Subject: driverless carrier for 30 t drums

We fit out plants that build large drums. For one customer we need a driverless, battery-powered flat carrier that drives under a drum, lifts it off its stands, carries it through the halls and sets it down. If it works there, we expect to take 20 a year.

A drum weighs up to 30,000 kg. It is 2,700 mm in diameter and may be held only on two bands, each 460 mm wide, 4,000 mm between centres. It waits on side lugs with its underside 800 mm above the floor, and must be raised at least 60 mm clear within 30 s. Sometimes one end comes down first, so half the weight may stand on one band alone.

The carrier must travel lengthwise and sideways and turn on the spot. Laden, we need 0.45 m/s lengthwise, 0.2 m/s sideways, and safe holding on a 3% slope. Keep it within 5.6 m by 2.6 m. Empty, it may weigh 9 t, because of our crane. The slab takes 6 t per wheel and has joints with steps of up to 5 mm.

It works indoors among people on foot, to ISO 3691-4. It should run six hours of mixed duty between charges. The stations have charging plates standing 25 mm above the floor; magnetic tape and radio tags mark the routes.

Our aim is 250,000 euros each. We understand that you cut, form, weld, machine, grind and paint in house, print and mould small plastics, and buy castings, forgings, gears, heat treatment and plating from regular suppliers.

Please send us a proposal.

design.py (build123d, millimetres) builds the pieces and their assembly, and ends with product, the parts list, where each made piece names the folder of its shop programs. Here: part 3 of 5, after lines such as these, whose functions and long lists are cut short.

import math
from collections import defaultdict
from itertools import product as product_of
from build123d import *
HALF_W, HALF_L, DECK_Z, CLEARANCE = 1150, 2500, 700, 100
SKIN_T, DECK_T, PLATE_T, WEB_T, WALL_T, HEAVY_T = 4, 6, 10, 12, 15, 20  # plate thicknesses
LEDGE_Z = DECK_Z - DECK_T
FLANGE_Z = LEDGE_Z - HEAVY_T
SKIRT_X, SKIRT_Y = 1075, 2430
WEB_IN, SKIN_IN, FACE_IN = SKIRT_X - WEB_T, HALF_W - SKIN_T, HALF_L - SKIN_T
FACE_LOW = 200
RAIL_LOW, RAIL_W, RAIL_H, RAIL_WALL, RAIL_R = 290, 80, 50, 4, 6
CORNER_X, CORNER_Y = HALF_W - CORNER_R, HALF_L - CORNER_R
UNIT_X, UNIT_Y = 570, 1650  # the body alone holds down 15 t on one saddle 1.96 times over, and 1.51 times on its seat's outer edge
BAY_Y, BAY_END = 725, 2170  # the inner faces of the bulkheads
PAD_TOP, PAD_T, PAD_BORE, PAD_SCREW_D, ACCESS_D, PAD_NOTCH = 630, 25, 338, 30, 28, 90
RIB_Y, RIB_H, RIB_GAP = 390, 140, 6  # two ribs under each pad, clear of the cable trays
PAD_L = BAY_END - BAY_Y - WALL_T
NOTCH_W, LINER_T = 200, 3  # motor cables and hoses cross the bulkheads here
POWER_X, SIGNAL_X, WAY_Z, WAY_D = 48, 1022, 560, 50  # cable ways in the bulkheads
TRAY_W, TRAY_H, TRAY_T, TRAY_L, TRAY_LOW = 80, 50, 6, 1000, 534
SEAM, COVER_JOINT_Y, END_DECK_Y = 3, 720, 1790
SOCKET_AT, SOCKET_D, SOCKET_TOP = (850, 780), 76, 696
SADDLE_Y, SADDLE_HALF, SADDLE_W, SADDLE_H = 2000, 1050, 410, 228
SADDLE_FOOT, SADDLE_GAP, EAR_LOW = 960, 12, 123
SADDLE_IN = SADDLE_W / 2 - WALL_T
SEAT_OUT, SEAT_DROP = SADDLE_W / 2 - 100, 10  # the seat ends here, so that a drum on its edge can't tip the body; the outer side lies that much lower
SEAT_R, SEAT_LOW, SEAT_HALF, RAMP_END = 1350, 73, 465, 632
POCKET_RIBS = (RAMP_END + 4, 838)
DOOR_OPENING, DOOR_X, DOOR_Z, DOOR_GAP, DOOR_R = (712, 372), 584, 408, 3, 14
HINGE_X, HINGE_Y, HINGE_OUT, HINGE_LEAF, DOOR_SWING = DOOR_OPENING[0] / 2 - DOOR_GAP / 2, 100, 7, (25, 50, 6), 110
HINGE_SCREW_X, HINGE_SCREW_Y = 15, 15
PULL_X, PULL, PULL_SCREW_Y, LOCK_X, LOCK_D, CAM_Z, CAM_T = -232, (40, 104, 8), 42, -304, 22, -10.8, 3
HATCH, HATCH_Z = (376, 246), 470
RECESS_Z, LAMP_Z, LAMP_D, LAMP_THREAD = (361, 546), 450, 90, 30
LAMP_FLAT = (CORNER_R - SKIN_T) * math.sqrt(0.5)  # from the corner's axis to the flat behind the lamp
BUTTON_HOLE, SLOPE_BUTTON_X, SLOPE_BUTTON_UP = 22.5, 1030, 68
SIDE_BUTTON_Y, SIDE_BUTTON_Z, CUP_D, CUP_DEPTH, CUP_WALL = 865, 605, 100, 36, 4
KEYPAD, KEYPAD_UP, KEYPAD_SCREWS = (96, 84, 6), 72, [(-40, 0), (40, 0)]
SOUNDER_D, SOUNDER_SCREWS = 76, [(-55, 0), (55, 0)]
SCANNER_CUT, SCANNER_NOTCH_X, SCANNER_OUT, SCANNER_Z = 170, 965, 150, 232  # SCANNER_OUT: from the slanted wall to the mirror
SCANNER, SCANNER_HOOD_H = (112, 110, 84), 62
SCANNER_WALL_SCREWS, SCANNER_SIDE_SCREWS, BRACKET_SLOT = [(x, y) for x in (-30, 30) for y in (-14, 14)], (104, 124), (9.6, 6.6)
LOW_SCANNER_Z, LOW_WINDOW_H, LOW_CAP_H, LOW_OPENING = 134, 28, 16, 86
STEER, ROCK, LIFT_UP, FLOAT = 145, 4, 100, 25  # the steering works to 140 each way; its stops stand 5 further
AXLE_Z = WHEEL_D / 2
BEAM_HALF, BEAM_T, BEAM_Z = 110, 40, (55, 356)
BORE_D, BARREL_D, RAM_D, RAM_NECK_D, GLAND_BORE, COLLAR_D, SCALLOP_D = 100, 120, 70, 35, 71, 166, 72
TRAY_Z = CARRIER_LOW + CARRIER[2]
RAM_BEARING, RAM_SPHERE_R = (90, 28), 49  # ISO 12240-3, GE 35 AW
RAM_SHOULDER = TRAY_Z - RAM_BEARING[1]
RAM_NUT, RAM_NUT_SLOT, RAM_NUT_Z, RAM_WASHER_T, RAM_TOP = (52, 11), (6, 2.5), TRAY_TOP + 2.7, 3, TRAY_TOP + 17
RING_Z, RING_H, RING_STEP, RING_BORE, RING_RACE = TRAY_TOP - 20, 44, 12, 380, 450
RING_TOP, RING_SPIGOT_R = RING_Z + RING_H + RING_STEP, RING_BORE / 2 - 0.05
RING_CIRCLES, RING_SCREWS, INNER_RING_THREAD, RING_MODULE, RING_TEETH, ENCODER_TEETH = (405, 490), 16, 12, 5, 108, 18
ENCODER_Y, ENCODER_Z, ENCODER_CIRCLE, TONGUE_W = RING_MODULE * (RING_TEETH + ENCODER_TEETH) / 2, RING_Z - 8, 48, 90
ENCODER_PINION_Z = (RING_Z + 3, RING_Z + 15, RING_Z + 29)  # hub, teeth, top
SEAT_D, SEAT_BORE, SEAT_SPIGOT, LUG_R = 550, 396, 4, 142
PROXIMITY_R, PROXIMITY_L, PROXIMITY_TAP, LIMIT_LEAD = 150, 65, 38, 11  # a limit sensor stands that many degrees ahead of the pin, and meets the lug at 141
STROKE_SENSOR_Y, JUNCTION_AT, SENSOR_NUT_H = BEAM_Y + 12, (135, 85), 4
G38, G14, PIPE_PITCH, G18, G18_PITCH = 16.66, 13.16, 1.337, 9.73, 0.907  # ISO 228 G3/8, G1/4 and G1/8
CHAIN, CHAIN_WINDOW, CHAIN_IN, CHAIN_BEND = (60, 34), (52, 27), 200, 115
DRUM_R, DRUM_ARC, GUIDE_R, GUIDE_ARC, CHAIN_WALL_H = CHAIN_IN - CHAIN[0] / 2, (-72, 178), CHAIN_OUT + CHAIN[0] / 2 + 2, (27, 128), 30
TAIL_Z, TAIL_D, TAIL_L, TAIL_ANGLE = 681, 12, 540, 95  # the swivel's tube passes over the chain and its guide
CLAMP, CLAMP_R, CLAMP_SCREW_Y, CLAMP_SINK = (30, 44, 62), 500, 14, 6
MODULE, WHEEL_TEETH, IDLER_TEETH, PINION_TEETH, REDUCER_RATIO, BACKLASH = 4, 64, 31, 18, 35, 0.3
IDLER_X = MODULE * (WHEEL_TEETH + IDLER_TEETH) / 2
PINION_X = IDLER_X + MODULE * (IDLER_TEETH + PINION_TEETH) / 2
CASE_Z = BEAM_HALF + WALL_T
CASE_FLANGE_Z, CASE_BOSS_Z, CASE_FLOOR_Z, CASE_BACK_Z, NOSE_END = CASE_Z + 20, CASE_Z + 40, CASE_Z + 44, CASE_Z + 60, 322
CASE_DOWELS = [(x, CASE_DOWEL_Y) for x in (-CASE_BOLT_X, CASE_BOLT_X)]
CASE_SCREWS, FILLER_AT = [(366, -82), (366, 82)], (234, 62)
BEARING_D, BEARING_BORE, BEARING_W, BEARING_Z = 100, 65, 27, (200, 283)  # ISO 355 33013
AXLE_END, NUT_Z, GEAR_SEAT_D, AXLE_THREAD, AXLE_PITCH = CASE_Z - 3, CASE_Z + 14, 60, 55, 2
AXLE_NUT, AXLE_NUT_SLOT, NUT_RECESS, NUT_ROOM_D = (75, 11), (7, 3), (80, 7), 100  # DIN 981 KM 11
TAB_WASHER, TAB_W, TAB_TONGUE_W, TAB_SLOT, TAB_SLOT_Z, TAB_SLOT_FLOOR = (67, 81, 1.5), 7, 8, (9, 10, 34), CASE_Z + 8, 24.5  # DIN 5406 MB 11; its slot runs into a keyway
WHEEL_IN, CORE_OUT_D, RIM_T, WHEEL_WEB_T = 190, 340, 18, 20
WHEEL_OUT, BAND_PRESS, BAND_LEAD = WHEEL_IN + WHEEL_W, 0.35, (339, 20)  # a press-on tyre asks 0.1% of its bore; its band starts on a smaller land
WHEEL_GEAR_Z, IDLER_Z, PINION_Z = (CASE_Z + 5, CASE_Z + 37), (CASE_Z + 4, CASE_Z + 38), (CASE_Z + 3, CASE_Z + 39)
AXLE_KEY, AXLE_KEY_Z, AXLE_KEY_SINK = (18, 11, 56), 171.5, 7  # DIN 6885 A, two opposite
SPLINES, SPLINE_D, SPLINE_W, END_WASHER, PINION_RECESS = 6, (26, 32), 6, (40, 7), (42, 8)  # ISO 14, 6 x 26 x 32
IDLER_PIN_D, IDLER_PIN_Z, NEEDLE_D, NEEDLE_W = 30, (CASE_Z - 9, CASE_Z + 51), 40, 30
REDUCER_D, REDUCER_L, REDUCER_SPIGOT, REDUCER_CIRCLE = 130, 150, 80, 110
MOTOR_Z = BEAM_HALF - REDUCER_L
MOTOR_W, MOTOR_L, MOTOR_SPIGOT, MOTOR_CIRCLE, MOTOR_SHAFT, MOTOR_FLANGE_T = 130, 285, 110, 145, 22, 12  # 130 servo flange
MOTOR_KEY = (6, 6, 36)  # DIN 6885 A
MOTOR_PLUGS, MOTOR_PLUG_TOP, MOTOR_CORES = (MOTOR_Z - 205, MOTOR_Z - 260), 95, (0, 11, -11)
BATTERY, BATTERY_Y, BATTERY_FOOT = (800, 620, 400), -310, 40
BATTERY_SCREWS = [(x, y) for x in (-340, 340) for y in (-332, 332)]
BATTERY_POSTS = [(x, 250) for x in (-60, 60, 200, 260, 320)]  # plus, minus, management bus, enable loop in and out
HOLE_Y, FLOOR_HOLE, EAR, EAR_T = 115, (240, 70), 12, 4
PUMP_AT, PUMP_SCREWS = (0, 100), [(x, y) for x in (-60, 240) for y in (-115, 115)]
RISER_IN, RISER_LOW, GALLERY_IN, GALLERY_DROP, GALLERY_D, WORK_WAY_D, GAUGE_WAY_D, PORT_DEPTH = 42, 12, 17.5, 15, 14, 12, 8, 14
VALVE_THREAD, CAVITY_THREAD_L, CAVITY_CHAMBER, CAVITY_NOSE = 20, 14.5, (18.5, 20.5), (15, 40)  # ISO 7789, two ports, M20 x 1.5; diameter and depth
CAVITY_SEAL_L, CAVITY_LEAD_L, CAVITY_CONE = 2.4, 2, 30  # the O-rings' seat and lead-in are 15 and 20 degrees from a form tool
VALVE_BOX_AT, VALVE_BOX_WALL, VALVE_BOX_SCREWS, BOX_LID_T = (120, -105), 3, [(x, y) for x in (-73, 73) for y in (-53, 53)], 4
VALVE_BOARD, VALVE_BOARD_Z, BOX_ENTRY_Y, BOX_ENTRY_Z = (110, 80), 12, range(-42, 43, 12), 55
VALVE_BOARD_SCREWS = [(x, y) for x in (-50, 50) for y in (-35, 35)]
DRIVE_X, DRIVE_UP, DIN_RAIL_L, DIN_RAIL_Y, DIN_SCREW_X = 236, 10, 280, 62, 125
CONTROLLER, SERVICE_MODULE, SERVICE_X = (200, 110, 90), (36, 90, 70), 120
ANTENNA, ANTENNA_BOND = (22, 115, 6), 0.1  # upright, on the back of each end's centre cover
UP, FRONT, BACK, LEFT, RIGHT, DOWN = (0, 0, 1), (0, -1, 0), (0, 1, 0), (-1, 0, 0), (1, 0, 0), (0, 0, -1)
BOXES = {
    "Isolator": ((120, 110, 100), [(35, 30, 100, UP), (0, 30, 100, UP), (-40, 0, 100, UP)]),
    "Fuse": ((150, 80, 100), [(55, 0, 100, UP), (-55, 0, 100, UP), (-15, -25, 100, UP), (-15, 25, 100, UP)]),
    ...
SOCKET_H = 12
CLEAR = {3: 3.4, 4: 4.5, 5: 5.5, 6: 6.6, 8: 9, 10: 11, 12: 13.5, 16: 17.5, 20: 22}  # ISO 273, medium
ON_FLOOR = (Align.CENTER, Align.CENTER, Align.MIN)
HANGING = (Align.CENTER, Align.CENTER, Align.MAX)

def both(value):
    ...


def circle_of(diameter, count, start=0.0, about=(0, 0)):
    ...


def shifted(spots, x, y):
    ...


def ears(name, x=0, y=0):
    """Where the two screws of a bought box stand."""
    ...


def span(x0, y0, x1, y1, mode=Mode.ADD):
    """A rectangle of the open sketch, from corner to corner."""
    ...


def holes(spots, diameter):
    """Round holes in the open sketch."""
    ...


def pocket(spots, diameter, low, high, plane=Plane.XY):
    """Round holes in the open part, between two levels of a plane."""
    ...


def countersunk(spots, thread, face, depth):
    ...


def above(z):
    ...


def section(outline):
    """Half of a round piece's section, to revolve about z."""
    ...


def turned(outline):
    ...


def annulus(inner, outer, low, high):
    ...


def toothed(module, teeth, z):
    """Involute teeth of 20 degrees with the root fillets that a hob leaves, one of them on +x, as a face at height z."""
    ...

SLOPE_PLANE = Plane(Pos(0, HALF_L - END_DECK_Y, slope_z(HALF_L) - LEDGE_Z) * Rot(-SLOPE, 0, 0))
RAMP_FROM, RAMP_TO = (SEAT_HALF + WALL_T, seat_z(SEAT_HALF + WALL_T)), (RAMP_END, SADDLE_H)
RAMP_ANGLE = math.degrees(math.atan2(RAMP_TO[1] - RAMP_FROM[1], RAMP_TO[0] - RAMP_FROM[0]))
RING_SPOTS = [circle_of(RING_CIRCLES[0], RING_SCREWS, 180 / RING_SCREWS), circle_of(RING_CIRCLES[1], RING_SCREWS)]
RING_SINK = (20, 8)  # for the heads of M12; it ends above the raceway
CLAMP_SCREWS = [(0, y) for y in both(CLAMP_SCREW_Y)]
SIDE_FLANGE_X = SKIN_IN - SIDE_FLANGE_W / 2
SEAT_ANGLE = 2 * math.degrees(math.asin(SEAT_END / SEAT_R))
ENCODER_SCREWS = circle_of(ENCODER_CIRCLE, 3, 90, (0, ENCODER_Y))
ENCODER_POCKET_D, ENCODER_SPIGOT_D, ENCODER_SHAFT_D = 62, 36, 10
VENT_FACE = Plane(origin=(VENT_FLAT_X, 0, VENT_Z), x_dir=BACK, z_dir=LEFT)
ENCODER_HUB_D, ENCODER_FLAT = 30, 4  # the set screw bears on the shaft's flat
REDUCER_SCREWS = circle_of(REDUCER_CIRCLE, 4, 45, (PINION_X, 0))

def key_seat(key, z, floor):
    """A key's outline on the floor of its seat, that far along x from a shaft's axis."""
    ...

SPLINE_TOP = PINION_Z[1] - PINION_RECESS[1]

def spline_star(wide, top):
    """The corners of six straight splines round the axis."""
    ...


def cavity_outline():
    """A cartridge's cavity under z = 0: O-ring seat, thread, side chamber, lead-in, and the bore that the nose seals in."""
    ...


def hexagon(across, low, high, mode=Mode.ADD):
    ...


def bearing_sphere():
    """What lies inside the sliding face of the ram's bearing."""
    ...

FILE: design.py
def make_ram_bearing_dome():
    sphere = bearing_sphere()
    with BuildPart() as dome:
        add(turned([(RAM_NECK_D / 2 + 0.02, RAM_SHOULDER, 1), (38, RAM_SHOULDER), (38, TRAY_Z), (RAM_NECK_D / 2 + 0.02, TRAY_Z)]))
        add(sphere, mode=Mode.INTERSECT)
    return dome.part


def make_ram_bearing_seat():
    sphere, out, low = bearing_sphere(), RAM_BEARING[0] / 2 - 0.02, RAM_SHOULDER + 8
    with BuildPart() as seat:
        add(turned([(25, low), (out, low), (out, TRAY_Z, 1), (25, TRAY_Z)]))
        add(sphere, mode=Mode.SUBTRACT)
    return seat.part


def make_ram_washer():
    return annulus(RAM_NECK_D / 2 + 0.25, RAM_NUT[0] / 2, 0, RAM_WASHER_T)


def ball_row(size):
    race, middle = RING_RACE / 2 - 1, (RING_Z + RING_TOP) / 2
    return section([(race, middle - size), (race + size, middle), (race, middle + size)])


def make_slewing_inner_ring():
    with BuildPart() as ring:
        revolve(section([(RING_BORE / 2, RING_Z, 1), (RING_RACE / 2 - 0.05, RING_Z), (RING_RACE / 2 - 0.05, RING_Z + RING_H), (RING_BORE / 2, RING_Z + RING_H)]), Axis.Z)
        revolve(ball_row(9), Axis.Z)
        pocket(RING_SPOTS[0], CLEAR[INNER_RING_THREAD], RING_Z, RING_Z + RING_H)
        pocket(RING_SPOTS[0], RING_SINK[0], RING_Z + RING_H - RING_SINK[1], RING_Z + RING_H)
    return ring.part


def make_slewing_outer_ring():
    with BuildPart() as ring:
        extrude(toothed(RING_MODULE, RING_TEETH, RING_TOP - RING_H), amount=RING_H, dir=UP)
        pocket([(0, 0)], RING_RACE, RING_Z, RING_TOP)
        revolve(ball_row(9.1), Axis.Z, mode=Mode.SUBTRACT)
        pocket(RING_SPOTS[1], 16, RING_TOP - 30, RING_TOP)
    return ring.part


MOTOR_SCREWS = circle_of(MOTOR_CIRCLE, 4, 45)
REDUCER_SPLIT = MOTOR_Z + 70  # input and output meet here


def make_reducer_housing():
    with BuildPart() as housing:
        with BuildSketch(above(MOTOR_Z)):
            RectangleRounded(MOTOR_W, MOTOR_W, 12)
        extrude(amount=28)
        out = REDUCER_D / 2
        revolve(section([(0, MOTOR_Z + 28), (out - 10, MOTOR_Z + 28), (out - 10, MOTOR_Z + 52), (out - 3, MOTOR_Z + 52, 2), (out - 3, BEAM_HALF - 36), (out, BEAM_HALF - 36, 1), (out, BEAM_HALF, 1),
                         (REDUCER_SPIGOT / 2 - 0.01, BEAM_HALF), (REDUCER_SPIGOT / 2 - 0.01, BEAM_HALF + 5, 1), (0, BEAM_HALF + 5)]), Axis.Z)
        pocket([(0, 0)], MOTOR_SPIGOT, MOTOR_Z, MOTOR_Z + 6)
        pocket([(0, 0)], 32, MOTOR_Z, CASE_Z)
        pocket([(0, 0)], 40.1, MOTOR_Z + 9.9, CASE_Z)
        pocket(shifted(REDUCER_SCREWS, -PINION_X, 0), 10, BEAM_HALF - 20, BEAM_HALF)
        pocket(MOTOR_SCREWS, 8, MOTOR_Z, MOTOR_Z + 18)
    return housing.part


SHAFT_END, SHAFT_TAP = SPLINE_TOP - 0.5, 26


def make_reducer_output():
    with BuildPart() as shaft:
        revolve(section([(0, REDUCER_SPLIT + 0.1), (20, REDUCER_SPLIT + 0.1), (20, PINION_Z[0], 1), (0, PINION_Z[0])]), Axis.Z)
        with BuildSketch(above(PINION_Z[0])):
            Circle(SPLINE_D[0] / 2 - 0.015)
            Polygon(*spline_star(SPLINE_W - 0.02, SPLINE_D[1] / 2 - 0.4), align=None)
        extrude(amount=SHAFT_END - PINION_Z[0])
        pocket([(0, 0)], 10, SHAFT_END - SHAFT_TAP, SHAFT_END)
    return shaft.part


def make_reducer_input():
    """A hollow shaft with a keyway, for the motor's shaft."""
    mouth, floor = MOTOR_Z + 10, MOTOR_Z + 58
    with BuildPart() as shaft:
        revolve(section([(MOTOR_SHAFT / 2, mouth, 0.5), (20, mouth), (20, REDUCER_SPLIT), (0, REDUCER_SPLIT), (0, floor), (MOTOR_SHAFT / 2, floor)]), Axis.Z)
        with BuildSketch(above(mouth)):
            span(0, -MOTOR_KEY[0] / 2, MOTOR_SHAFT / 2 + 2.8, MOTOR_KEY[0] / 2)
        extrude(amount=floor - mouth, mode=Mode.SUBTRACT)
    return shaft.part


ROTOR_D, ROTOR_Z = 76, (MOTOR_Z - 175, MOTOR_Z - 35)


def make_servo_motor():
    """Flange, stator, brake and encoder cap, with a power and a signal socket on top."""
    with BuildPart() as motor:
        with BuildSketch(above(MOTOR_Z)):
            RectangleRounded(MOTOR_W, MOTOR_W, 12)
            holes(MOTOR_SCREWS, CLEAR[8])
        extrude(amount=-MOTOR_FLANGE_T)
        for shrink, start, end in ((4, MOTOR_FLANGE_T, 185), (0, 185, 237), (14, 237, MOTOR_L)):
            with BuildSketch(above(MOTOR_Z - start)) as shell:
                Rectangle(MOTOR_W - shrink, MOTOR_W - shrink)
                chamfer(shell.vertices(), 40 - shrink)
            extrude(amount=start - end)
        with Locations((0, 0, MOTOR_Z)):
            Cylinder(MOTOR_SPIGOT / 2 - 0.01, 5, align=ON_FLOOR)
        for z, radius in zip(MOTOR_PLUGS, (16, 10)):
            with Locations(Location((0, MOTOR_PLUG_TOP, z), (-90, 0, 0))):
                Cylinder(radius, 40, align=HANGING)
        pocket([(0, 0)], MOTOR_SHAFT + 0.1, MOTOR_Z - MOTOR_L + 20, MOTOR_Z + 5)
        pocket([(0, 0)], ROTOR_D + 1.5, ROTOR_Z[0] - 1, ROTOR_Z[1] + 1)
    return motor.part


def make_motor_rotor():
    shaft, end = MOTOR_SHAFT / 2, MOTOR_Z - MOTOR_L + 22
    with BuildPart() as rotor:
        revolve(section([(0, end), (shaft, end), (shaft, ROTOR_Z[0]), (ROTOR_D / 2, ROTOR_Z[0]), (ROTOR_D / 2, ROTOR_Z[1]), (shaft, ROTOR_Z[1]), (shaft, MOTOR_Z + 55, 1), (0, MOTOR_Z + 55)]), Axis.Z)
        extrude(key_seat(MOTOR_KEY, MOTOR_Z + 32, shaft - 3.5), amount=MOTOR_KEY[1])
    return rotor.part


ENCODER_LOW = ENCODER_Z - 60


def make_steering_encoder():
    with BuildPart() as encoder:
        revolve(section([(0, ENCODER_LOW - SOCKET_H), (6, ENCODER_LOW - SOCKET_H), (6, ENCODER_LOW), (29, ENCODER_LOW, 2), (29, ENCODER_Z), (ENCODER_SPIGOT_D / 2 - 0.02, ENCODER_Z),
                         (ENCODER_SPIGOT_D / 2 - 0.02, RING_Z), (ENCODER_SHAFT_D / 2 + 0.03, RING_Z), (ENCODER_SHAFT_D / 2 + 0.03, ENCODER_Z - 30), (0, ENCODER_Z - 30)]), Axis.Z)
        pocket(shifted(ENCODER_SCREWS, 0, -ENCODER_Y), 4, ENCODER_Z - 10, ENCODER_Z)
    return encoder.part


def make_encoder_shaft():
    radius, end = ENCODER_SHAFT_D / 2 - 0.01, ENCODER_PINION_Z[2] - 4
    with BuildPart() as shaft:
        revolve(section([(0, ENCODER_Z - 29), (radius, ENCODER_Z - 29), (radius, end, 0.5), (0, end)]), Axis.Z)
        with BuildSketch(above(ENCODER_PINION_Z[0])):
            span(ENCODER_FLAT, -radius, ENCODER_SHAFT_D, radius)
        extrude(amount=end - ENCODER_PINION_Z[0], mode=Mode.SUBTRACT)
    return shaft.part


PROXIMITY_FACE = RING_TOP - SEAT_SPIGOT - 2.5  # set by its thread
PROXIMITY_Z = (PROXIMITY_FACE - PROXIMITY_L, PROXIMITY_FACE)


def make_proximity_sensor():
    return turned([(0, PROXIMITY_Z[0]), (6, PROXIMITY_Z[0]), (6, PROXIMITY_Z[1], 0.5), (0, PROXIMITY_Z[1])])


def fitting(thread, across, high, nose, bore):
    """Screws into a port under z = 0; a hexagon and a nose stand above."""
    with BuildPart() as piece:
        hexagon(across, 0, across / 2)
        with Locations((0, 0, 2 - PORT_DEPTH)):
            Cylinder(thread / 2, PORT_DEPTH - 2, align=ON_FLOOR)
        if nose:
            Cylinder(nose / 2, high, align=ON_FLOOR)
        if bore:
            pocket([(0, 0)], bore, -PORT_DEPTH, high)
    return piece.part


ELBOW_H, ELBOW_L, HOSE_BORE = 25, 60, 8


def make_hose_elbow():
    """Its tail, with the hose's ferrule, points along x."""
    with BuildPart() as elbow:
        add(fitting(G38, 22, ELBOW_H + 9, 18, 0))
        with BuildSketch(Plane.YZ), Locations((0, ELBOW_H)):
            Circle(8.5)
        extrude(amount=ELBOW_L)
        pocket([(0, 0)], HOSE_BORE, -PORT_DEPTH, ELBOW_H + 5)
        pocket([(0, ELBOW_H)], HOSE_BORE, 0, ELBOW_L, Plane.YZ)
    return elbow.part


def make_port_plug():
    return fitting(G38, 22, 0, 0, 0)


def make_filler_plug():
    return fitting(12, 17, 0, 0, 0)


def make_breather():
    with BuildPart() as breather:
        add(fitting(G18, 14, 0, 0, 0))
        revolve(section([(0, 7), (12, 7, 1), (12, 40, 2), (0, 40)]), Axis.Z)
    return breather.part


def make_grease_nipple():
    with BuildPart() as nipple:
        hexagon(9, 0, 3)
        revolve(section([(0, -6), (4, -6, 0.5), (4, 3), (2.3, 4), (2.3, 6.5), (3.25, 8), (3.25, 9.5), (1.5, 11), (0, 11)]), Axis.Z)
    return nipple.part


SWIVEL_Z, SWIVEL_D, SWIVEL_PIN_D = 656, 32, 20


def make_swivel_stem():
    """It turns with the ram; its hexagon stands over the drum's floor."""
    with BuildPart() as stem:
        revolve(section([(0, RAM_TOP + 2 - PORT_DEPTH), (G38 / 2, RAM_TOP + 2 - PORT_DEPTH), (G38 / 2, RAM_TOP), (13, RAM_TOP), (13, SWIVEL_Z), (SWIVEL_PIN_D / 2, SWIVEL_Z),
                         (SWIVEL_PIN_D / 2, TAIL_Z - 8), (0, TAIL_Z - 8)]), Axis.Z)
        hexagon(27, SWIVEL_Z - 14, SWIVEL_Z)
        pocket([(0, 0)], HOSE_BORE, RAM_TOP - PORT_DEPTH, TAIL_Z)
    return stem.part

def make_swivel_elbow():
    """It stands still; its steel tube runs along x, to the hose."""
    with BuildPart() as elbow:
        revolve(section([(0, SWIVEL_Z + 0.2), (SWIVEL_D / 2, SWIVEL_Z + 0.2, 1), (SWIVEL_D / 2, TAIL_Z + 10, 2), (0, TAIL_Z + 10)]), Axis.Z)
        with BuildSketch(Plane.YZ), Locations((0, TAIL_Z)):
            Circle(TAIL_D / 2)
        extrude(amount=TAIL_L)
        pocket([(0, 0)], SWIVEL_PIN_D + 0.05, SWIVEL_Z, TAIL_Z + 5)
        pocket([(0, TAIL_Z)], HOSE_BORE, 0, TAIL_L, Plane.YZ)
    return elbow.part


def make_pipe_clamp():
    with BuildPart() as clamp:
        Box(*CLAMP, align=ON_FLOOR)
        pocket([(0, TAIL_Z - PAD_TOP)], TAIL_D, -CLAMP[0], CLAMP[0], Plane.YZ)
        pocket(CLAMP_SCREWS, CLEAR[6], 0, CLAMP[2])
        pocket(CLAMP_SCREWS, 11, CLAMP[2] - CLAMP_SINK, CLAMP[2])
    return clamp.part


VALVE_H, GAUGE_H = 85, 55


def cartridge(head):
    """A screw-in valve. Its O-rings, under the hexagon and on the nose, are drawn as they lie in the cavity"""
    mouth, nose = cavity_outline()[1][0] - 0.02, CAVITY_NOSE[0] / 2 - 0.01
    with BuildPart() as valve:
        revolve(section([(0, -30), (nose, -30, 0.5), (nose, -13), (VALVE_THREAD / 2, -13, 0.8), (VALVE_THREAD / 2, -CAVITY_SEAL_L), (mouth, 0), (mouth, 10), *head]), Axis.Z)
        hexagon(27, 0, 12)
    return valve.part


def make_lift_valve():
    return cartridge([(8, 10), (8, 16), (19, 16, 1), (19, VALVE_H - 14, 2), (7, VALVE_H - 14), (7, VALVE_H), (0, VALVE_H)])


def make_relief_valve():
    return cartridge([(10, 10), (10, 45, 2), (0, 45)])


def make_pressure_sensor():
    with BuildPart() as sensor:
        add(fitting(G14, 22, GAUGE_H - SOCKET_H, 21, 0))
        Cylinder(6, GAUGE_H, align=ON_FLOOR)
    return sensor.part


ORIFICE_H, ORIFICE_D, ACCUMULATOR = 22, 1.5, (70, 280)


def make_damping_orifice():
    with BuildPart() as adapter:
        add(fitting(G38, 27, ORIFICE_H, 27, ORIFICE_D))
        pocket([(0, 0)], HOSE_BORE, -PORT_DEPTH, ORIFICE_H - PORT_DEPTH - 3)
        pocket([(0, 0)], G38, ORIFICE_H - PORT_DEPTH, ORIFICE_H)
    return adapter.part


def make_accumulator():
    radius, top = ACCUMULATOR[0] / 2, 16 + ACCUMULATOR[1]
    with BuildPart() as vessel:
        add(fitting(G38, 32, 0, 0, 0))
        revolve(section([(0, 16), (radius, 16, 4), (radius, top, 4), (10, top), (10, top + 20, 2), (0, top + 20)]), Axis.Z)
    return vessel.part


FOOT_T = 8
PUMP_AXIS_Z, PUMP_POSTS, PUMP_TOP = 135, [(120, -20), (120, 20), (170, 0), (-75, 30)], 250  # plus, minus, starter, lowering valve
PUMP_PORTS, PUMP_PORT_TOP = [(-75, -30), (-300, -30)], 300  # pressure and return, with the hoses' ferrules


def make_power_pack():
    """Tank, pump block with its filter and its check, relief and lowering valves, and motor, on one foot."""
    with BuildPart() as pack:
        with BuildSketch():
            span(-80, -130, 260, 130)
            holes(PUMP_SCREWS, CLEAR[8])
        extrude(amount=FOOT_T)
        with BuildSketch(Plane.YZ.offset(-110)), Locations((0, PUMP_AXIS_Z)):
            RectangleRounded(240, 240, 25)
        extrude(amount=-250)
        with BuildSketch():
            span(-110, -70, -30, 70)
        extrude(amount=PUMP_TOP - 30)
        with BuildSketch(Plane.YZ.offset(-30)), Locations((0, PUMP_AXIS_Z)):
            Circle(90)
        extrude(amount=340)
        with BuildSketch():
            span(100, -45, 200, 45)
        extrude(amount=PUMP_TOP - SOCKET_H)
        with Locations(*[(x, y, PUMP_TOP) for x, y in PUMP_POSTS], *[(x, y, PUMP_PORT_TOP) for x, y in PUMP_PORTS]):
            Cylinder(9, 90, align=HANGING)
    return pack.part


def make_battery():
    long, wide, high = BATTERY
    with BuildPart() as pack:
        with BuildSketch():
            Rectangle(long, wide + 2 * BATTERY_FOOT)
            holes(BATTERY_SCREWS, CLEAR[12])
        extrude(amount=FOOT_T)
        with BuildSketch():
            RectangleRounded(long, wide, 8)
        extrude(amount=high)
        with Locations(*[(x, y, high) for x, y in BATTERY_POSTS]):
            Cylinder(14, SOCKET_H, align=ON_FLOOR)
    return pack.part


def add_sockets(sockets, radius):
    with Locations(*[Plane(origin=(x, y, z), z_dir=way).location for x, y, z, way in sockets]):
        Cylinder(radius, SOCKET_H, align=ON_FLOOR)


def make_box(name, socket=9, under=0):
    """A bought unit with two ears and its sockets; `under` is a face that reaches down through the floor."""
    size, sockets = BOXES[name]
    with BuildPart() as box:
        with BuildSketch():
            RectangleRounded(size[0] + 4 * EAR, min(size[1], 30), 4)
            holes(ears(name), CLEAR[6])
        extrude(amount=EAR_T)
        with BuildSketch():
            RectangleRounded(*size[:2], 4)
        extrude(amount=size[2])
        if under:
            with BuildSketch():
                RectangleRounded(FLOOR_HOLE[0] - 6, FLOOR_HOLE[1] - 6, 6)
            extrude(amount=-under)
        if sockets:
            add_sockets(sockets, socket)
    return box.part


def make_isolator():
    with BuildPart() as switch:
        add(make_box("Isolator", 11))
        with Locations((20, -25, BOXES["Isolator"][0][2])):
            Cylinder(20, 10, align=ON_FLOOR)
            Box(60, 14, 32, align=ON_FLOOR)
    return switch.part


def make_valve_box():
    """With bosses for the board and the lid, and a row of sealed cable entries."""
    long, wide, high = BOXES["Valve box"][0]
    with BuildPart() as box:
        add(make_box("Valve box"))
        with BuildSketch(above(VALVE_BOX_WALL)):
            RectangleRounded(long - 2 * VALVE_BOX_WALL, wide - 2 * VALVE_BOX_WALL, 2)
            holes(VALVE_BOX_SCREWS, 12)
        extrude(amount=high, mode=Mode.SUBTRACT)
        with Locations(*VALVE_BOARD_SCREWS):
            Cylinder(3.5, VALVE_BOARD_Z, align=ON_FLOOR)
        add_sockets([(-long / 2, y, BOX_ENTRY_Z, LEFT) for y in BOX_ENTRY_Y], 5)
        pocket([(y, BOX_ENTRY_Z) for y in BOX_ENTRY_Y], 5.2, -long, VALVE_BOX_WALL - long / 2, Plane.YZ)
        pocket(VALVE_BOARD_SCREWS, 3, VALVE_BOX_WALL, VALVE_BOARD_Z)
        pocket(VALVE_BOX_SCREWS, 4, high - 12, high)
    return box.part


def make_box_lid():
    with BuildPart() as lid:
        with BuildSketch():
            RectangleRounded(*BOXES["Valve box"][0][:2], 4)
            holes(VALVE_BOX_SCREWS, CLEAR[4])
        extrude(amount=BOX_LID_T)
    return lid.part


def make_chain_end():
    with BuildPart() as end:
        add(make_box("Chain end"))
        with BuildSketch(Plane.XZ), Locations((0, CHAIN[1] / 2)):
            Rectangle(*CHAIN_WINDOW)
        extrude(amount=CHAIN[0], both=True, mode=Mode.SUBTRACT)
    return end.part


def make_low_window():
    top = BOXES["Low scanner"][0][2]
    rim = top + LOW_WINDOW_H
    return turned([(0, top), (32, top), (37, rim), (39, rim), (39, rim + LOW_CAP_H, 3), (0, rim + LOW_CAP_H)])


def make_din_rail():
    """EN 60715, 35 x 7.5."""
    with BuildPart() as rail:
        with BuildSketch(Plane.YZ):
            span(-13.5, 0, 13.5, 7.5)
            span(-17.5, 6.5, 17.5, 7.5)
            span(-12.5, 1, 12.5, 7.5, Mode.SUBTRACT)
        extrude(amount=DIN_RAIL_L / 2, both=True)
        pocket([(x, 0) for x in both(DIN_SCREW_X)], CLEAR[6], 0, 1)
    return rail.part


NODE_SOCKETS, CONTROLLER_SOCKETS = ([(x, y, CONTROLLER[2], UP) for y in rows for x in (-75, -25, 25, 75)] for rows in ((-36, -12, 12, 36), (-24, 24)))
SERVICE_LEAD = [(0, -32, SERVICE_MODULE[2], UP)]


def rail_module(size, sockets):
    """A module whose clip grips the 35 mm rail."""
    with BuildPart() as module:
        with BuildSketch(above(4.5)):
            RectangleRounded(*size[:2], 4)
        extrude(amount=size[2] - 4.5)
        with BuildSketch(Plane.YZ):
            span(-15.5, 0, 15.5, 7.5)
            span(-17.5, 6.5, 17.5, 7.5)
        extrude(amount=size[0], both=True, mode=Mode.SUBTRACT)
        add_sockets(sockets, 6)
    return module.part


def make_controller():
    return rail_module(CONTROLLER, CONTROLLER_SOCKETS)


def make_corner_node():
    return rail_module(CONTROLLER, NODE_SOCKETS)


def make_main_switch():
    with BuildPart() as switch:
        add(rail_module(SERVICE_MODULE, SERVICE_LEAD))
        with Locations((0, 12, SERVICE_MODULE[2])):
            Cylinder(17, 8, align=ON_FLOOR)
            Box(10, 44, 26, align=ON_FLOOR)
        pocket([(24, SERVICE_MODULE[2] + 17)], 8, -10, 10, Plane.YZ)  # for a padlock
    return switch.part


def make_service_socket():
    with BuildPart() as socket:
        add(rail_module(SERVICE_MODULE, SERVICE_LEAD))
        with Locations((0, 12, SERVICE_MODULE[2])):
            Cylinder(14, 20, align=ON_FLOOR)
        pocket([(0, 12)], 22, SERVICE_MODULE[2] + 5, SERVICE_MODULE[2] + 20)
    return socket.part


def make_notch_liner():
    """It lines a bulkhead's notch; its rim is glued to the wall."""
    high = FLANGE_Z - PAD_TOP
    with BuildPart() as liner:
        Box(NOTCH_W, high, WALL_T, align=HANGING)
        Box(NOTCH_W + 20, high, LINER_T, align=ON_FLOOR)
        with BuildSketch():
            RectangleRounded(NOTCH_W - 2 * LINER_T, high - 2 * LINER_T, 6)
        extrude(amount=WALL_T, both=True, mode=Mode.SUBTRACT)
    return liner.part


def make_grommet():
    """It is 1 larger than its hole."""
    return turned([(WAY_D / 2 - 5, -WALL_T), (WAY_D / 2 + 0.5, -WALL_T, 1), (WAY_D / 2 + 0.5, 0), (WAY_D / 2 + 5, 0), (WAY_D / 2 + 5, 4, 2), (WAY_D / 2 - 5, 4, 1)])


def make_stop_button():
    """A 40 mm mushroom for a 22 mm hole, IEC 60947-5-5."""
    return turned([(0, -20), (11, -20), (11, 0), (15, 0), (15, 12), (12, 12), (12, 17), (20, 17, 1.5), (20, 29), (16, 33), (8, 35), (0, 35)])


CONTACTS_L = 45


def make_stop_contacts():
    return turned([(0, -CONTACTS_L), (19, -CONTACTS_L, 2), (19, 0), (11, 0), (11, -18), (0, -18)])


LEGEND_T = 1.5


def make_legend_ring():
    return annulus(BUTTON_HOLE / 2, 33, 0, LEGEND_T)


LAMP_STEM = 28


def make_corner_lamp():
    with BuildPart() as lamp:
        with BuildSketch(Plane.XZ):
            with BuildLine():
                Polyline((0, 50), (0, -LAMP_STEM), (LAMP_THREAD / 2, -LAMP_STEM), (LAMP_THREAD / 2, 0), (LAMP_D / 2, 0), (LAMP_D / 2, 14))
                RadiusArc((LAMP_D / 2, 14), (0, 50), -46.2)
            make_face()
        revolve(axis=Axis.Z)
    return lamp.part


def make_keypad():
    with BuildPart() as pad:
        with BuildSketch():
            RectangleRounded(*KEYPAD[:2], 8)
            holes(KEYPAD_SCREWS, CLEAR[4])
        extrude(amount=KEYPAD[2])
        with Locations((0, 0, KEYPAD[2])), GridLocations(40, 40, 2, 2):
            Cylinder(11, 3, align=ON_FLOOR)
        Cylinder(10, 20, align=HANGING)
    return pad.part


def make_sounder():
    with BuildPart() as sounder:
        with BuildSketch():
            SlotOverall(136, 90)
            holes(SOUNDER_SCREWS, CLEAR[6])
        extrude(amount=EAR_T)
        revolve(section([(0, -25), (12, -35), (SOUNDER_D / 2, -45), (SOUNDER_D / 2, 0), (7, 0), (7, EAR_T + SOCKET_H), (0, EAR_T + SOCKET_H)]), Axis.Z)
    return sounder.part


def make_antenna():
    with BuildPart() as antenna:
        with BuildSketch():
            RectangleRounded(*ANTENNA[:2], 4)
        extrude(amount=ANTENNA[2])
        add_sockets([(0, 0, ANTENNA[2], UP)], 4)
    return antenna.part


SCANNER_TAPS = [(z - SCANNER_OUT, 0) for z in SCANNER_SIDE_SCREWS]
SCANNER_SOCKETS = [(x, -SCANNER[1] / 2, 10, FRONT) for x in both(12)]  # supply and safe outputs; Ethernet


def make_scanner():
    """It hangs head down; y looks out over the corner."""
    with BuildPart() as scanner:
        with BuildSketch() as plan:
            Rectangle(*SCANNER[:2])
            fillet(plan.vertices().group_by(Axis.Y)[-1], 45)
        extrude(amount=SCANNER[2] / 2, both=True)
        for low in (-SCANNER[0] / 2, SCANNER[0] / 2 - 10):
            pocket(SCANNER_TAPS, 6, low, low + 10, Plane.YZ)
        add_sockets(SCANNER_SOCKETS, 7)
    return scanner.part


def make_scanner_window():
    top = -SCANNER[2] / 2
    low = top - SCANNER_HOOD_H
    return turned([(0, low), (56, low, 2), (56, low + 22), (46, low + 24), (46, top), (0, top)])


def hinge_leaf(side):
    """One leaf with its screw holes; the pin lies along y, over the origin."""
    wide, long, thick = HINGE_LEAF
    with BuildPart() as leaf:
        with BuildSketch():
            span(side * 0.3, -long / 2, side * wide, long / 2)
        extrude(amount=thick)
        pocket([(0, HINGE_OUT)], 13.4, -long / 2, long / 2, Plane.XZ)
        countersunk([(side * HINGE_SCREW_X, y) for y in both(HINGE_SCREW_Y)], 6, thick, thick)
    return leaf.part


def add_knuckle(side, low, high):
    with BuildSketch(Plane.XZ.offset(low)) as knuckle:
        with Locations((0, HINGE_OUT)):
            Circle(6.5)
        span(side * 3, 1, side * 8, HINGE_LEAF[2])
    extrude(knuckle.sketch, amount=high - low)


def make_fixed_leaf():
    """With the pin, and the heel that stops the door."""
    half, lean = HINGE_LEAF[1] / 2, math.radians(180 - DOOR_SWING)
    heel = lambda s: (s * math.cos(lean) - (HINGE_OUT - HINGE_LEAF[2]) * math.sin(lean), HINGE_OUT + s * math.sin(lean) + (HINGE_OUT - HINGE_LEAF[2]) * math.cos(lean))
    with BuildPart() as leaf:
        add(hinge_leaf(1))
        add_knuckle(1, -half, -10.2)
        add_knuckle(1, 10.2, half)
        with BuildSketch(Plane.XZ), Locations((0, HINGE_OUT)):
            Circle(2.95)
        extrude(amount=half, both=True)
        with BuildSketch(Plane.XZ):
            Polygon((8.5, 5), (16, 5), heel(14), heel(9), (8.5, 11), align=None)
        extrude(amount=8, both=True)
    return leaf.part


def make_moving_leaf():
    with BuildPart() as leaf:
        add(hinge_leaf(-1))
        add_knuckle(-1, -10, 10)
        pocket([(0, HINGE_OUT)], 6, -10, 10, Plane.XZ)
    return leaf.part


def make_door_pull():
    with BuildPart() as pull:
        with BuildSketch():
            RectangleRounded(*PULL[:2], 4)
        extrude(amount=PULL[2])
        with BuildSketch(above(2)):
            RectangleRounded(PULL[0] - 10, PULL[1] - 36, 4)
        extrude(amount=PULL[2], mode=Mode.SUBTRACT)
        pocket([(0, y) for y in both(PULL_SCREW_Y)], 5, 0, PULL[2] - 1)
    return pull.part


def make_lock_housing():
    return turned([(7, CAM_Z + 0.3), (LOCK_D / 2, CAM_Z + 0.3), (LOCK_D / 2, 0), (14, 0), (14, 4, 1.5), (7, 4)])


def make_thin_nut(thread, across, high):
    with BuildPart() as nut:
        hexagon(across, -high, 0)
        pocket([(0, 0)], thread, -high, 0)
    return nut.part


def make_lock_plug():
    with BuildPart() as plug:
        with Locations((0, 0, CAM_Z)):
            Cylinder(6.95, 4 - CAM_Z, align=ON_FLOOR)
            Box(8, 8, CAM_T - 0.2, align=HANGING)
        with Locations((0, 0, 4)):
            Box(2, 9, 3, align=HANGING, mode=Mode.SUBTRACT)
        pocket([(0, 0)], 5, CAM_Z - CAM_T, -1)
    return plug.part


# ================================================================ where each copy goes, and in which order
PLACES, BODIES = defaultdict(list), defaultdict(list, frame=[])
JOINS, JOINTS, STOPS, COUPLES, DRIVES, WHEELS, CABLES = [], [], [], [], [], [], []
HERE = Location()
HALVES = [Rot(0, 0, 180), HERE]  # the body is the same when turned end for end
QUARTERS = [(-1, -1), (1, -1), (-1, 1), (1, 1)]


def on(origin, way, x_dir=None):
    """A place whose z points that way."""
    return Plane(origin=origin, x_dir=x_dir, z_dir=way).location


def along(x):
    """For a plate that stands along the vehicle, from x outward."""
    return on((x, 0, 0), RIGHT, BACK)


def across(y):
    """For a plate that stands across it, from y inward."""
    return on((0, y, 0), FRONT, RIGHT)


def facing(y):
    """For a plate that stands across it, from y outward."""
    return on((0, y, 0), BACK, LEFT)


def twice(*places):
    return [half * at for half in HALVES for at in places]


def point(at, x=0, y=0, z=0):
    return [round(v, 3) for v in (at * Pos(x, y, z)).position]


def heading(at, way):
    return [round(v, 5) + 0 for v in (at * Pos(*way)).position - at.position]


class Group:
    """What is built as one: it names its copies, and keeps the steps that bring them in."""

    def __init__(self, name, at=HERE, body="frame"):
        self.name, self.at, self.body, self.steps = name, at, body, []

    def copy(self, piece, at, body=None):
        PLACES[piece].append(self.at * at)
        name = f"{piece}-{len(PLACES[piece])}"
        BODIES[body or self.body].append(name)
        return name

    def step(self, names, at, way, travel, **how):
        moves = {"from": heading(self.at * at, way), "travel": travel} if way else {}
        self.steps.append({"put": names, **moves, **how} if self.steps else {"put": names})

    def put(self, piece, places, way=UP, travel=150, body=None, **how):
        """Copies of a piece; each comes from `way`, as the piece itself sees it."""
        names, batches = [self.copy(piece, at, body) for at in places], defaultdict(list)
        for name, at in zip(names, places):
            batches[tuple(heading(at, way or UP))].append((name, at))
        for batch in batches.values():
            self.step([name for name, _ in batch], batch[0][1], way, travel, **how)
        return names

    def unit(self, parts, at, way=UP, travel=150):
        """The parts of one bought unit, as {piece: body}."""
        names = [self.copy(piece, at, body) for piece, body in parts.items()]
        self.step(names, at, way, travel)
        return names

    def thread(self, piece, places, *moves, body=None):
        """Copies that come in round corners: the moves lead out from their place, as the group sees them."""
        return self.put(piece, places, None, body=body, path=[heading(self.at, move) for move in moves])

    def screws(self, piece, spots, face, body=None, down=False, travel=None):
        """Screws whose heads bear on a face; `down` if the heads are on its underside."""
        length = float(piece.split("x")[-1].split(",")[0])
        return self.put(piece, [face * Pos(x, y) * Rot(180 * down, 0, 0) for x, y in spots], UP, travel or length + 5, body)

    def take(self, group, way, travel=300, via=()):
        """A group that was built aside. It comes from `way`, as it sees that; the moves of `via` lead out from its place to there."""
        moves = {"path": [heading(group.at, move) for move in (*via, Vector(way) * travel)]} if via else {"from": heading(group.at, way), "travel": travel}
        self.steps.append({"group": group.name, "steps": group.steps})
        self.steps.append({"put": ["@" + group.name], **(moves if len(self.steps) > 1 else {})})

    def box(self, piece, at, length=12, travel=150):
        """A bought box and the screws in its ears."""
        self.put(piece, [at], UP, travel)
        self.screws(f"Screw M6x{length}, thread lock", ears(piece), at * Pos(0, 0, EAR_T))
        return self.at * at


def join(first, second, how):
    JOINS.extend([a, b, how] for a, b in zip(first, second * len(first) if len(second) == 1 else second))


def joint(kind, name, holder, moved, at, way, **more):
    JOINTS.append({"name": name, "type": kind, "on": holder, "moves": moved, "at": point(at), "axis": heading(at, way), **more})


def hinge(name, holder, at, way, **more):
    joint("hinge", name, holder, name, at, way, **more)


def stops(name, ends, between):
    STOPS.extend({"joint": name, "at": end, "between": between} for end in ends)


# ---------------------------------------------------------------- frame
def quarter(sx, sy):
    return lambda x, y, z: (sx * x, sy * y, z)


def on_slope(sy, x, up, out=0):
    """A place on an end slope, that far up from its lower edge and out from its underside."""
    return HALVES[sy > 0] * Pos(0, END_DECK_Y, LEDGE_Z) * SLOPE_PLANE.location * Pos(x * sy, -up, out)


def corner(sx, sy):
    return Pos(sx * CORNER_X, sy * CORNER_Y, 0) * Rot(0, 0, math.degrees(math.atan2(sy, sx)) - 45)


def lamp_seat(sx, sy):
    return corner(sx, sy) * Rot(0, 0, -45) * facing(LAMP_FLAT) * Pos(0, LAMP_Z)


def cup_bottom(sx, sy):
    return on((sx * (SKIN_IN - CUP_DEPTH - CUP_WALL), sy * SIDE_BUTTON_Y, SIDE_BUTTON_Z), (sx, 0, 0))


def tray_place(x, y):
    """A cable tray on the left of a web."""
    return on((x - TRAY_W, y, TRAY_LOW), FRONT, RIGHT)


def unit_place(sx, sy):
    """A wheel unit: its y points to the middle of the vehicle."""
    return Pos(sx * UNIT_X, sy * UNIT_Y, 0) * HALVES[sy < 0]


SCANNER_CORNER = Pos(-SKIRT_X, SKIRT_Y, 0) * Rot(0, 0, 90)
SCANNER_WALL = Pos(SCANNER_CUT / 2 - SKIRT_X, SKIRT_Y - SCANNER_CUT / 2, SCANNER_Z) * Rot(0, 0, 45) * facing(0)  # its outer face
BAY_MIDDLE = BAY_END - PAD_L / 2


def weld_frame():
    frame = Group("frame")
    frame.put("Centre spine", [along(-WALL_T / 2)])
    frame.put("Cable tray", [tray_place(-WALL_T / 2, 0)], BACK)
    frame.put("Bay floor", twice(Pos(0, 0, CLEARANCE)), RIGHT)
    frame.put("Bulkhead", twice(facing(BAY_Y)))
    frame.put("Bay spine", twice(along(-WALL_T / 2) * Pos(BAY_MIDDLE, (CLEARANCE + FLANGE_Z) / 2)), RIGHT)
    frame.put("Cable tray", [tray_place(-WALL_T / 2, y) for y in both(BAY_MIDDLE)], BACK, 200)
    for k, (sx, sy) in enumerate(QUARTERS, 1):
        pad, unit = Group(f"pad {k}"), unit_place(sx, sy)
        pad.put("Wheel pad", [on((sx * UNIT_X, sy * UNIT_Y, PAD_TOP - PAD_T * (sx == sy)), (0, 0, sx * sy), (sx, 0, 0))])
        pad.put("Slewing seat", [unit * Pos(0, 0, RING_TOP)], DOWN)
        pad.put("Pad rib", [HALVES[sx > 0] * Pos(UNIT_X, sx * sy * UNIT_Y) * across(y + HEAVY_T / 2) for y in both(RIB_Y)], FRONT)
        pad.put("Chain guide", [unit * Rot(0, 0, GUIDE_ARC[0]) * Pos(0, 0, PAD_TOP)])
        pad.put("Lifting socket", [Pos(sx * SOCKET_AT[0], sy * SOCKET_AT[1], PAD_TOP)])
        frame.take(pad, (sx, 0, 0), 1100)
    frame.put("Panel bulkhead", twice(facing(BAY_END)))
    for sx, half in zip((-1, 1), HALVES):
        web = Group(f"side web {sx:+}", half)
        web.put("Long side web", [along(WEB_IN)])
        web.put("Short side web", [along(WEB_IN)])
        web.put("Cable tray", [tray_place(WEB_IN, y) for y in (0, *both(BAY_MIDDLE))], LEFT, 100)
        frame.take(web, RIGHT)
    frame.put("Side flange", twice(Pos(SIDE_FLANGE_X, 0, FLANGE_Z)))
    frame.put("Centre spine flange", [Pos(0, 0, FLANGE_Z)])
    frame.put("Bay flange", twice(Pos(0, 0, FLANGE_Z)))
    frame.put("Bay spine flange", twice(Pos(0, 0, FLANGE_Z)))
    frame.put("Beam flange", twice(Pos(0, SADDLE_Y, FLANGE_Z)))
    frame.put("End skirt", twice(across(SKIRT_Y)), DOWN)
    frame.put("End floor", twice(Pos(0, 0, FACE_LOW)), BACK, 400)
    frame.put("Scanner wall", twice(SCANNER_WALL * Pos(0, 0, -WEB_T)))
    frame.put("Scanner guard", twice(SCANNER_CORNER * Pos(0, 0, CLEARANCE)), (1, 1, 0))
    frame.put("Side rail", twice(on((SKIRT_X + RAIL_W / 2, 0, RAIL_LOW + RAIL_H / 2), FRONT, RIGHT)), RIGHT)
    for sx in (-1, 1):
        side = Group(f"side skin {sx:+}")
        side.put("Centre skin", [HALVES[sx > 0] * along(SKIN_IN)])
        side.put("Button cup", [cup_bottom(sx, sy) for sy in (-1, 1)], DOWN)
        frame.take(side, (sx, 0, 0))
    for sx, sy in QUARTERS:
        frame.put("End skin", [on((sx * (SKIN_IN if sx == sy else HALF_W), 0, 0), (sy, 0, 0), (0, sy, 0))], (0, 0, sx * sy))
    for sy, half in zip((-1, 1), HALVES):
        end = Group(f"end face {sy:+}", half)
        end.put("End face", [across(HALF_L)])
        end.put("Hatch frame", [across(FACE_IN) * Pos(0, HATCH_Z)])
        end.put("Hinge strip", [across(FACE_IN) * Pos(x, DOOR_Z) for x in both(DOOR_X + HINGE_X + HINGE_SCREW_X)])
        frame.take(end, BACK)
    for k, (sx, sy) in enumerate(QUARTERS, 1):
        post, shelf = Group(f"corner {k}"), corner(sx, sy) * Rot(0, 0, -45)
        post.put("Lamp plate", [lamp_seat(sx, sy) * Pos(0, 0, -PLATE_T)])
        post.put("Corner shelf", [shelf * Pos(0, 0, z) for z in (RECESS_Z[0] - SKIN_T, RECESS_Z[1])], BACK)
        post.put("Lower corner band", [corner(sx, sy) * Pos(0, 0, RAIL_LOW)], (1, 1, 0))
        post.put("Upper corner band" if sx == sy else "Mirrored corner band", [corner(sx, sy) * Pos(0, 0, RECESS_Z[1])], (1, 1, 0))
        frame.take(post, (sx, sy, 0))
    frame.put("End deck", twice(Pos(0, END_DECK_Y, LEDGE_Z)))
    return frame


# Fillet and butt welds (MAG), wherever copies of these pieces meet; those under a cover are dressed flush.
SIDE_WEBS, BULKHEADS = ("Long side web", "Short side web"), ("Bulkhead", "Panel bulkhead")
WELDS = {
    "Centre spine": ("Bay floor", "Bulkhead", "Centre spine flange"), "Bay floor": ("Bulkhead", *SIDE_WEBS), "Bay spine": (*BULKHEADS, "Wheel pad", "Bay spine flange"),
    "Wheel pad": (*BULKHEADS, "Slewing seat", "Lifting socket", "Chain guide", *SIDE_WEBS), "Pad rib": ("Wheel pad", "Bay spine", *SIDE_WEBS),
    "Long side web": (*BULKHEADS, "Short side web", "Side flange", "Side rail", "End skirt", "End floor"), "Short side web": (*BULKHEADS, "Side flange", "Side rail"),
    "Cable tray": ("Centre spine", "Bay spine", *SIDE_WEBS), "Bay flange": ("Bulkhead", "Side flange", "Centre spine flange", "Bay spine flange"),
    "Beam flange": ("Panel bulkhead", "Side flange", "Bay spine flange"), "End floor": ("Panel bulkhead", "End skirt", "End face"),
    "Scanner wall": ("Scanner guard", "End floor"), "Scanner guard": ("Short side web", "End skirt"), "Centre skin": ("Button cup", "Side rail", "End skin"), "End skin": ("Side rail", "End deck"),
    "End face": ("Hatch frame", "End deck"), "Hinge strip": ("End face", "Door"), "Corner shelf": ("Lamp plate", "Lower corner band", "Upper corner band", "Mirrored corner band"),
    "Lower corner band": ("End face", "End skin"), "Upper corner band": ("End face", "End skin"), "Mirrored corner band": ("End face", "End skin"), "End deck": ("Beam flange",),
    "Saddle base": ("Saddle spine", "Seat web", "Pocket rib", "Seat rib", "Saddle side", "Outer saddle side", "Foot wall"), "Saddle spine": ("Pocket rib", "Seat rib", "Saddle seat", "Saddle ramp", "Ear floor", "Ear wall"),
    "Saddle side": ("Pocket rib", "Seat rib", "Saddle seat", "Saddle ramp", "Ear wall", "Ear floor", "Foot wall"),
    "Outer saddle side": ("Pocket rib", "Seat rib", "Ear wall", "Ear floor", "Foot wall"), "Seat web": ("Pocket rib", "Seat rib", "Saddle seat", "Saddle ramp"),
    "Guide block": ("Carrier leg",), "Cylinder barrel": ("Cylinder base",), "Steering tray": ("Upper carrier",), "Drum floor": ("Drum wall",),
}


def weld_saddle(k, sy):
    saddle = Group(f"saddle {k}", Pos(0, sy * SADDLE_Y, DECK_Z) * HALVES[sy > 0])
    middle = [(a + b) / 2 for a, b in zip(RAMP_FROM, RAMP_TO)]
    saddle.put("Saddle base", [HERE])
    saddle.put("Saddle spine", [across(WALL_T / 2)], BACK, 250)
    saddle.put("Seat web", [across(SEAT_OUT)], BACK, 250)
    saddle.put("Seat rib", [along(x) for x in (-SEAT_HALF - WALL_T, SEAT_HALF)], BACK, 250)
    saddle.put("Pocket rib", twice(*[along(x) for x in POCKET_RIBS]), BACK, 250)
    saddle.put("Saddle seat", [Pos(0, 0, SEAT_LOW + SEAT_R) * Rot(0, SEAT_ANGLE / 2, 0) * Pos(0, 0, -SEAT_R - WEB_T)], heading(Rot(0, -SEAT_ANGLE / 2, 0), UP), 200)
    saddle.put("Saddle ramp", [Pos(hand * middle[0], (SEAT_OUT - SADDLE_IN) / 2, middle[1]) * Rot(0, -hand * RAMP_ANGLE, 0) * Pos(0, 0, -WEB_T) for hand in (-1, 1)])
    saddle.put("Foot wall", twice(along(SADDLE_FOOT - WALL_T) * Pos(0, (SADDLE_GAP + EAR_LOW) / 2)))
    saddle.put("Ear floor", twice(Pos((SADDLE_FOOT + SADDLE_HALF) / 2 - WALL_T, 0, EAR_LOW)), RIGHT)
    saddle.put("Ear wall", twice(along(SADDLE_HALF - WALL_T) * Pos(0, (EAR_LOW + SADDLE_H) / 2)))
    saddle.put("Saddle side", [across(-SADDLE_IN)])
    saddle.put("Outer saddle side", [facing(SADDLE_IN)])
    return saddle


# ---------------------------------------------------------------- wheel units
GEARING = REDUCER_RATIO * WHEEL_TEETH / PINION_TEETH
AXLE_PLACE = on((0, 0, AXLE_Z), RIGHT, BACK)
STROKE_SENSOR_PLACE = Pos(0, STROKE_SENSOR_Y, TRAY_Z) * Rot(0, 180, 0)  # it looks down at the middle of a rocker beam
JUNCTION_PLACE = Pos(*JUNCTION_AT, TRAY_Z) * Rot(0, 0, 90) * Rot(0, 180, 0)


def build_drivetrain(tag, at, rocker):
    wheel, idler, pinion, rotor = (f"{name} {tag}" for name in ("wheel", "idler", "pinion", "rotor"))
    train, motor_at = Group(f"drivetrain {tag}", at, rocker), Pos(PINION_X, 0)
    mesh = motor_at * Rot(0, 0, 180 / PINION_TEETH)
    case = train.put("Gear case", [HERE])
    inner = train.unit({"Bearing cup": rocker, "Bearing cone": wheel}, Pos(0, 0, BEARING_Z[0]), DOWN)
    train.put("Bearing spacer", [HERE], body=wheel)
    outer = train.unit({"Bearing cup": rocker, "Bearing cone": wheel}, Pos(0, 0, BEARING_Z[1] + BEARING_W) * Rot(180, 0, 0), DOWN)
    join([inner[0], outer[0]], case, "press")
    join(train.put("Axle seal", [HERE]), case, "press")
    axle = train.put("Axle", [HERE], UP, 250, wheel)
    for side in HALVES:
        train.put("Axle key", [side], None, body=wheel, path=[heading(at * side, (AXLE_KEY_SINK + 1, 0, 0)), heading(at, (0, 0, -120))])
    gear = train.put("Wheel gear", [HERE], DOWN, body=wheel)
    join([inner[1], outer[1], *gear], axle, "press")
    train.put("Tab washer", [Pos(0, 0, NUT_Z)], DOWN, body=wheel)
    train.put("Axle locknut", [Pos(0, 0, NUT_Z - TAB_WASHER[2] - AXLE_NUT[1])], DOWN, body=wheel)
    join(train.put("Idler pin", [Pos(IDLER_X, 0)], DOWN), case, "press")
    loose = Group(f"idler {tag}", at * Pos(IDLER_X, 0), idler)
    between = loose.put("Idler gear", [HERE])
    join(loose.put("Needle bearing", [Pos(0, 0, (sum(IDLER_Z) - NEEDLE_W) / 2)]), between, "press")
    train.take(loose, DOWN, 100)
    train.put("Case cord", [HERE], DOWN, 50)
    lid = Group(f"motor side {tag}", at, rocker)
    lid.put("Gear cover", [HERE])
    lid.put("Filler plug", [Pos(*FILLER_AT, BEAM_HALF) * Rot(180, 0, 0)], UP, 40)
    reducer = [lid.copy("Reducer housing", motor_at), lid.copy("Reducer output", mesh, pinion), lid.copy("Reducer input", motor_at, rotor)]
    lid.step(reducer, HERE, DOWN, 100)
    lid.screws("Countersunk screw M10x30, thread lock", REDUCER_SCREWS, Pos(0, 0, CASE_Z))  # the reducer's flange goes on with sealant; the case is filled with grease
    small = lid.put("Motor pinion", [mesh], UP, 60, pinion)
    lid.put("End washer", [mesh * Pos(0, 0, SPLINE_TOP)], UP, 30, pinion)
    lid.screws("Countersunk screw M10x30, thread lock", [(0, 0)], mesh * Pos(0, 0, SPLINE_TOP + END_WASHER[1]), pinion)
    motor = lid.unit({"Servo motor": rocker, "Motor rotor": rotor}, motor_at, DOWN, 100)
    lid.screws("Screw M8x25", MOTOR_SCREWS, Pos(PINION_X, 0, MOTOR_Z - MOTOR_FLANGE_T), down=True)
    train.take(lid, DOWN, 100)
    join(train.put("Dowel 12x50", [Pos(x, y, CASE_FLANGE_Z - 50) for x, y in CASE_DOWELS], UP, 60), case, "press")
    train.screws("Screw M10x30", CASE_SCREWS, Pos(0, 0, BEAM_HALF), down=True)
    axis = UP if heading(at, UP)[0] > 0 else DOWN
    for name, x in ((wheel, 0), (idler, IDLER_X), (pinion, PINION_X), (rotor, PINION_X)):
        hinge(name, rocker, at * Pos(x, 0, (WHEEL_IN + WHEEL_OUT) / 2 if name == wheel else sum(IDLER_Z) / 2 if name != rotor else MOTOR_Z), axis)
    COUPLES.extend([{"follows": idler, "drive": wheel, "ratio": -WHEEL_TEETH / IDLER_TEETH, "between": between + gear},
                    {"follows": pinion, "drive": idler, "ratio": -IDLER_TEETH / PINION_TEETH, "between": small + between},
                    {"follows": rotor, "drive": pinion, "ratio": REDUCER_RATIO, "between": [reducer[2], reducer[1]], "unit": True}])
    # 3.1 kW at 3,000 rpm is 10 N m, and its drive allows 15; the gearing passes on 85%. Scrubbing round on the spot under 30 t takes 850 to 1,050 N m.
    DRIVES.append({"joint": wheel, "by": motor, "rated": 1050, "peak": 1575, "speed": round(3000 * 6 / GEARING), "brake": True})
    return train


def build_cylinder(k, at, carrier, turret):
    lift, cylinder, ram, head = f"lift {k}", Group(f"cylinder {k}", at, carrier), Group(f"ram {k}", at, turret), Group(f"gland {k}", at, carrier)
    barrel, base = cylinder.put("Cylinder barrel", [HERE]), cylinder.put("Cylinder base", [HERE], DOWN, 50)
    piston = ram.put("Cylinder piston", [HERE])
    ram.put("Back-up ring", [HERE], None, in_place="opened")
    ram.put("Piston seal", [HERE], DOWN, 40)
    ram.put("Wear band", [HERE], None, in_place="opened")
    cylinder.take(ram, UP, 250)
    gland = head.put("Cylinder gland", [HERE])
    head.put("Rod seal", [HERE], DOWN, 50)
    head.put("Rod wiper", [HERE], UP, 30)
    head.put("Breather", [VENT_FACE.location], UP, 30)
    cylinder.take(head, UP, 200)
    stops(lift, [-FLOAT], piston + base)
    stops(lift, [LIFT_UP + FLOAT], piston + gland)
    # 100 mm bore: 110 kN at 14 MPa, 125 kN at the relief valve's 16 MPa. It has no brake: the shut seat valve holds the oil
    DRIVES.append({"joint": lift, "by": barrel + piston, "rated": 110000, "peak": 125000, "speed": 5, "brake": True})
    return cylinder
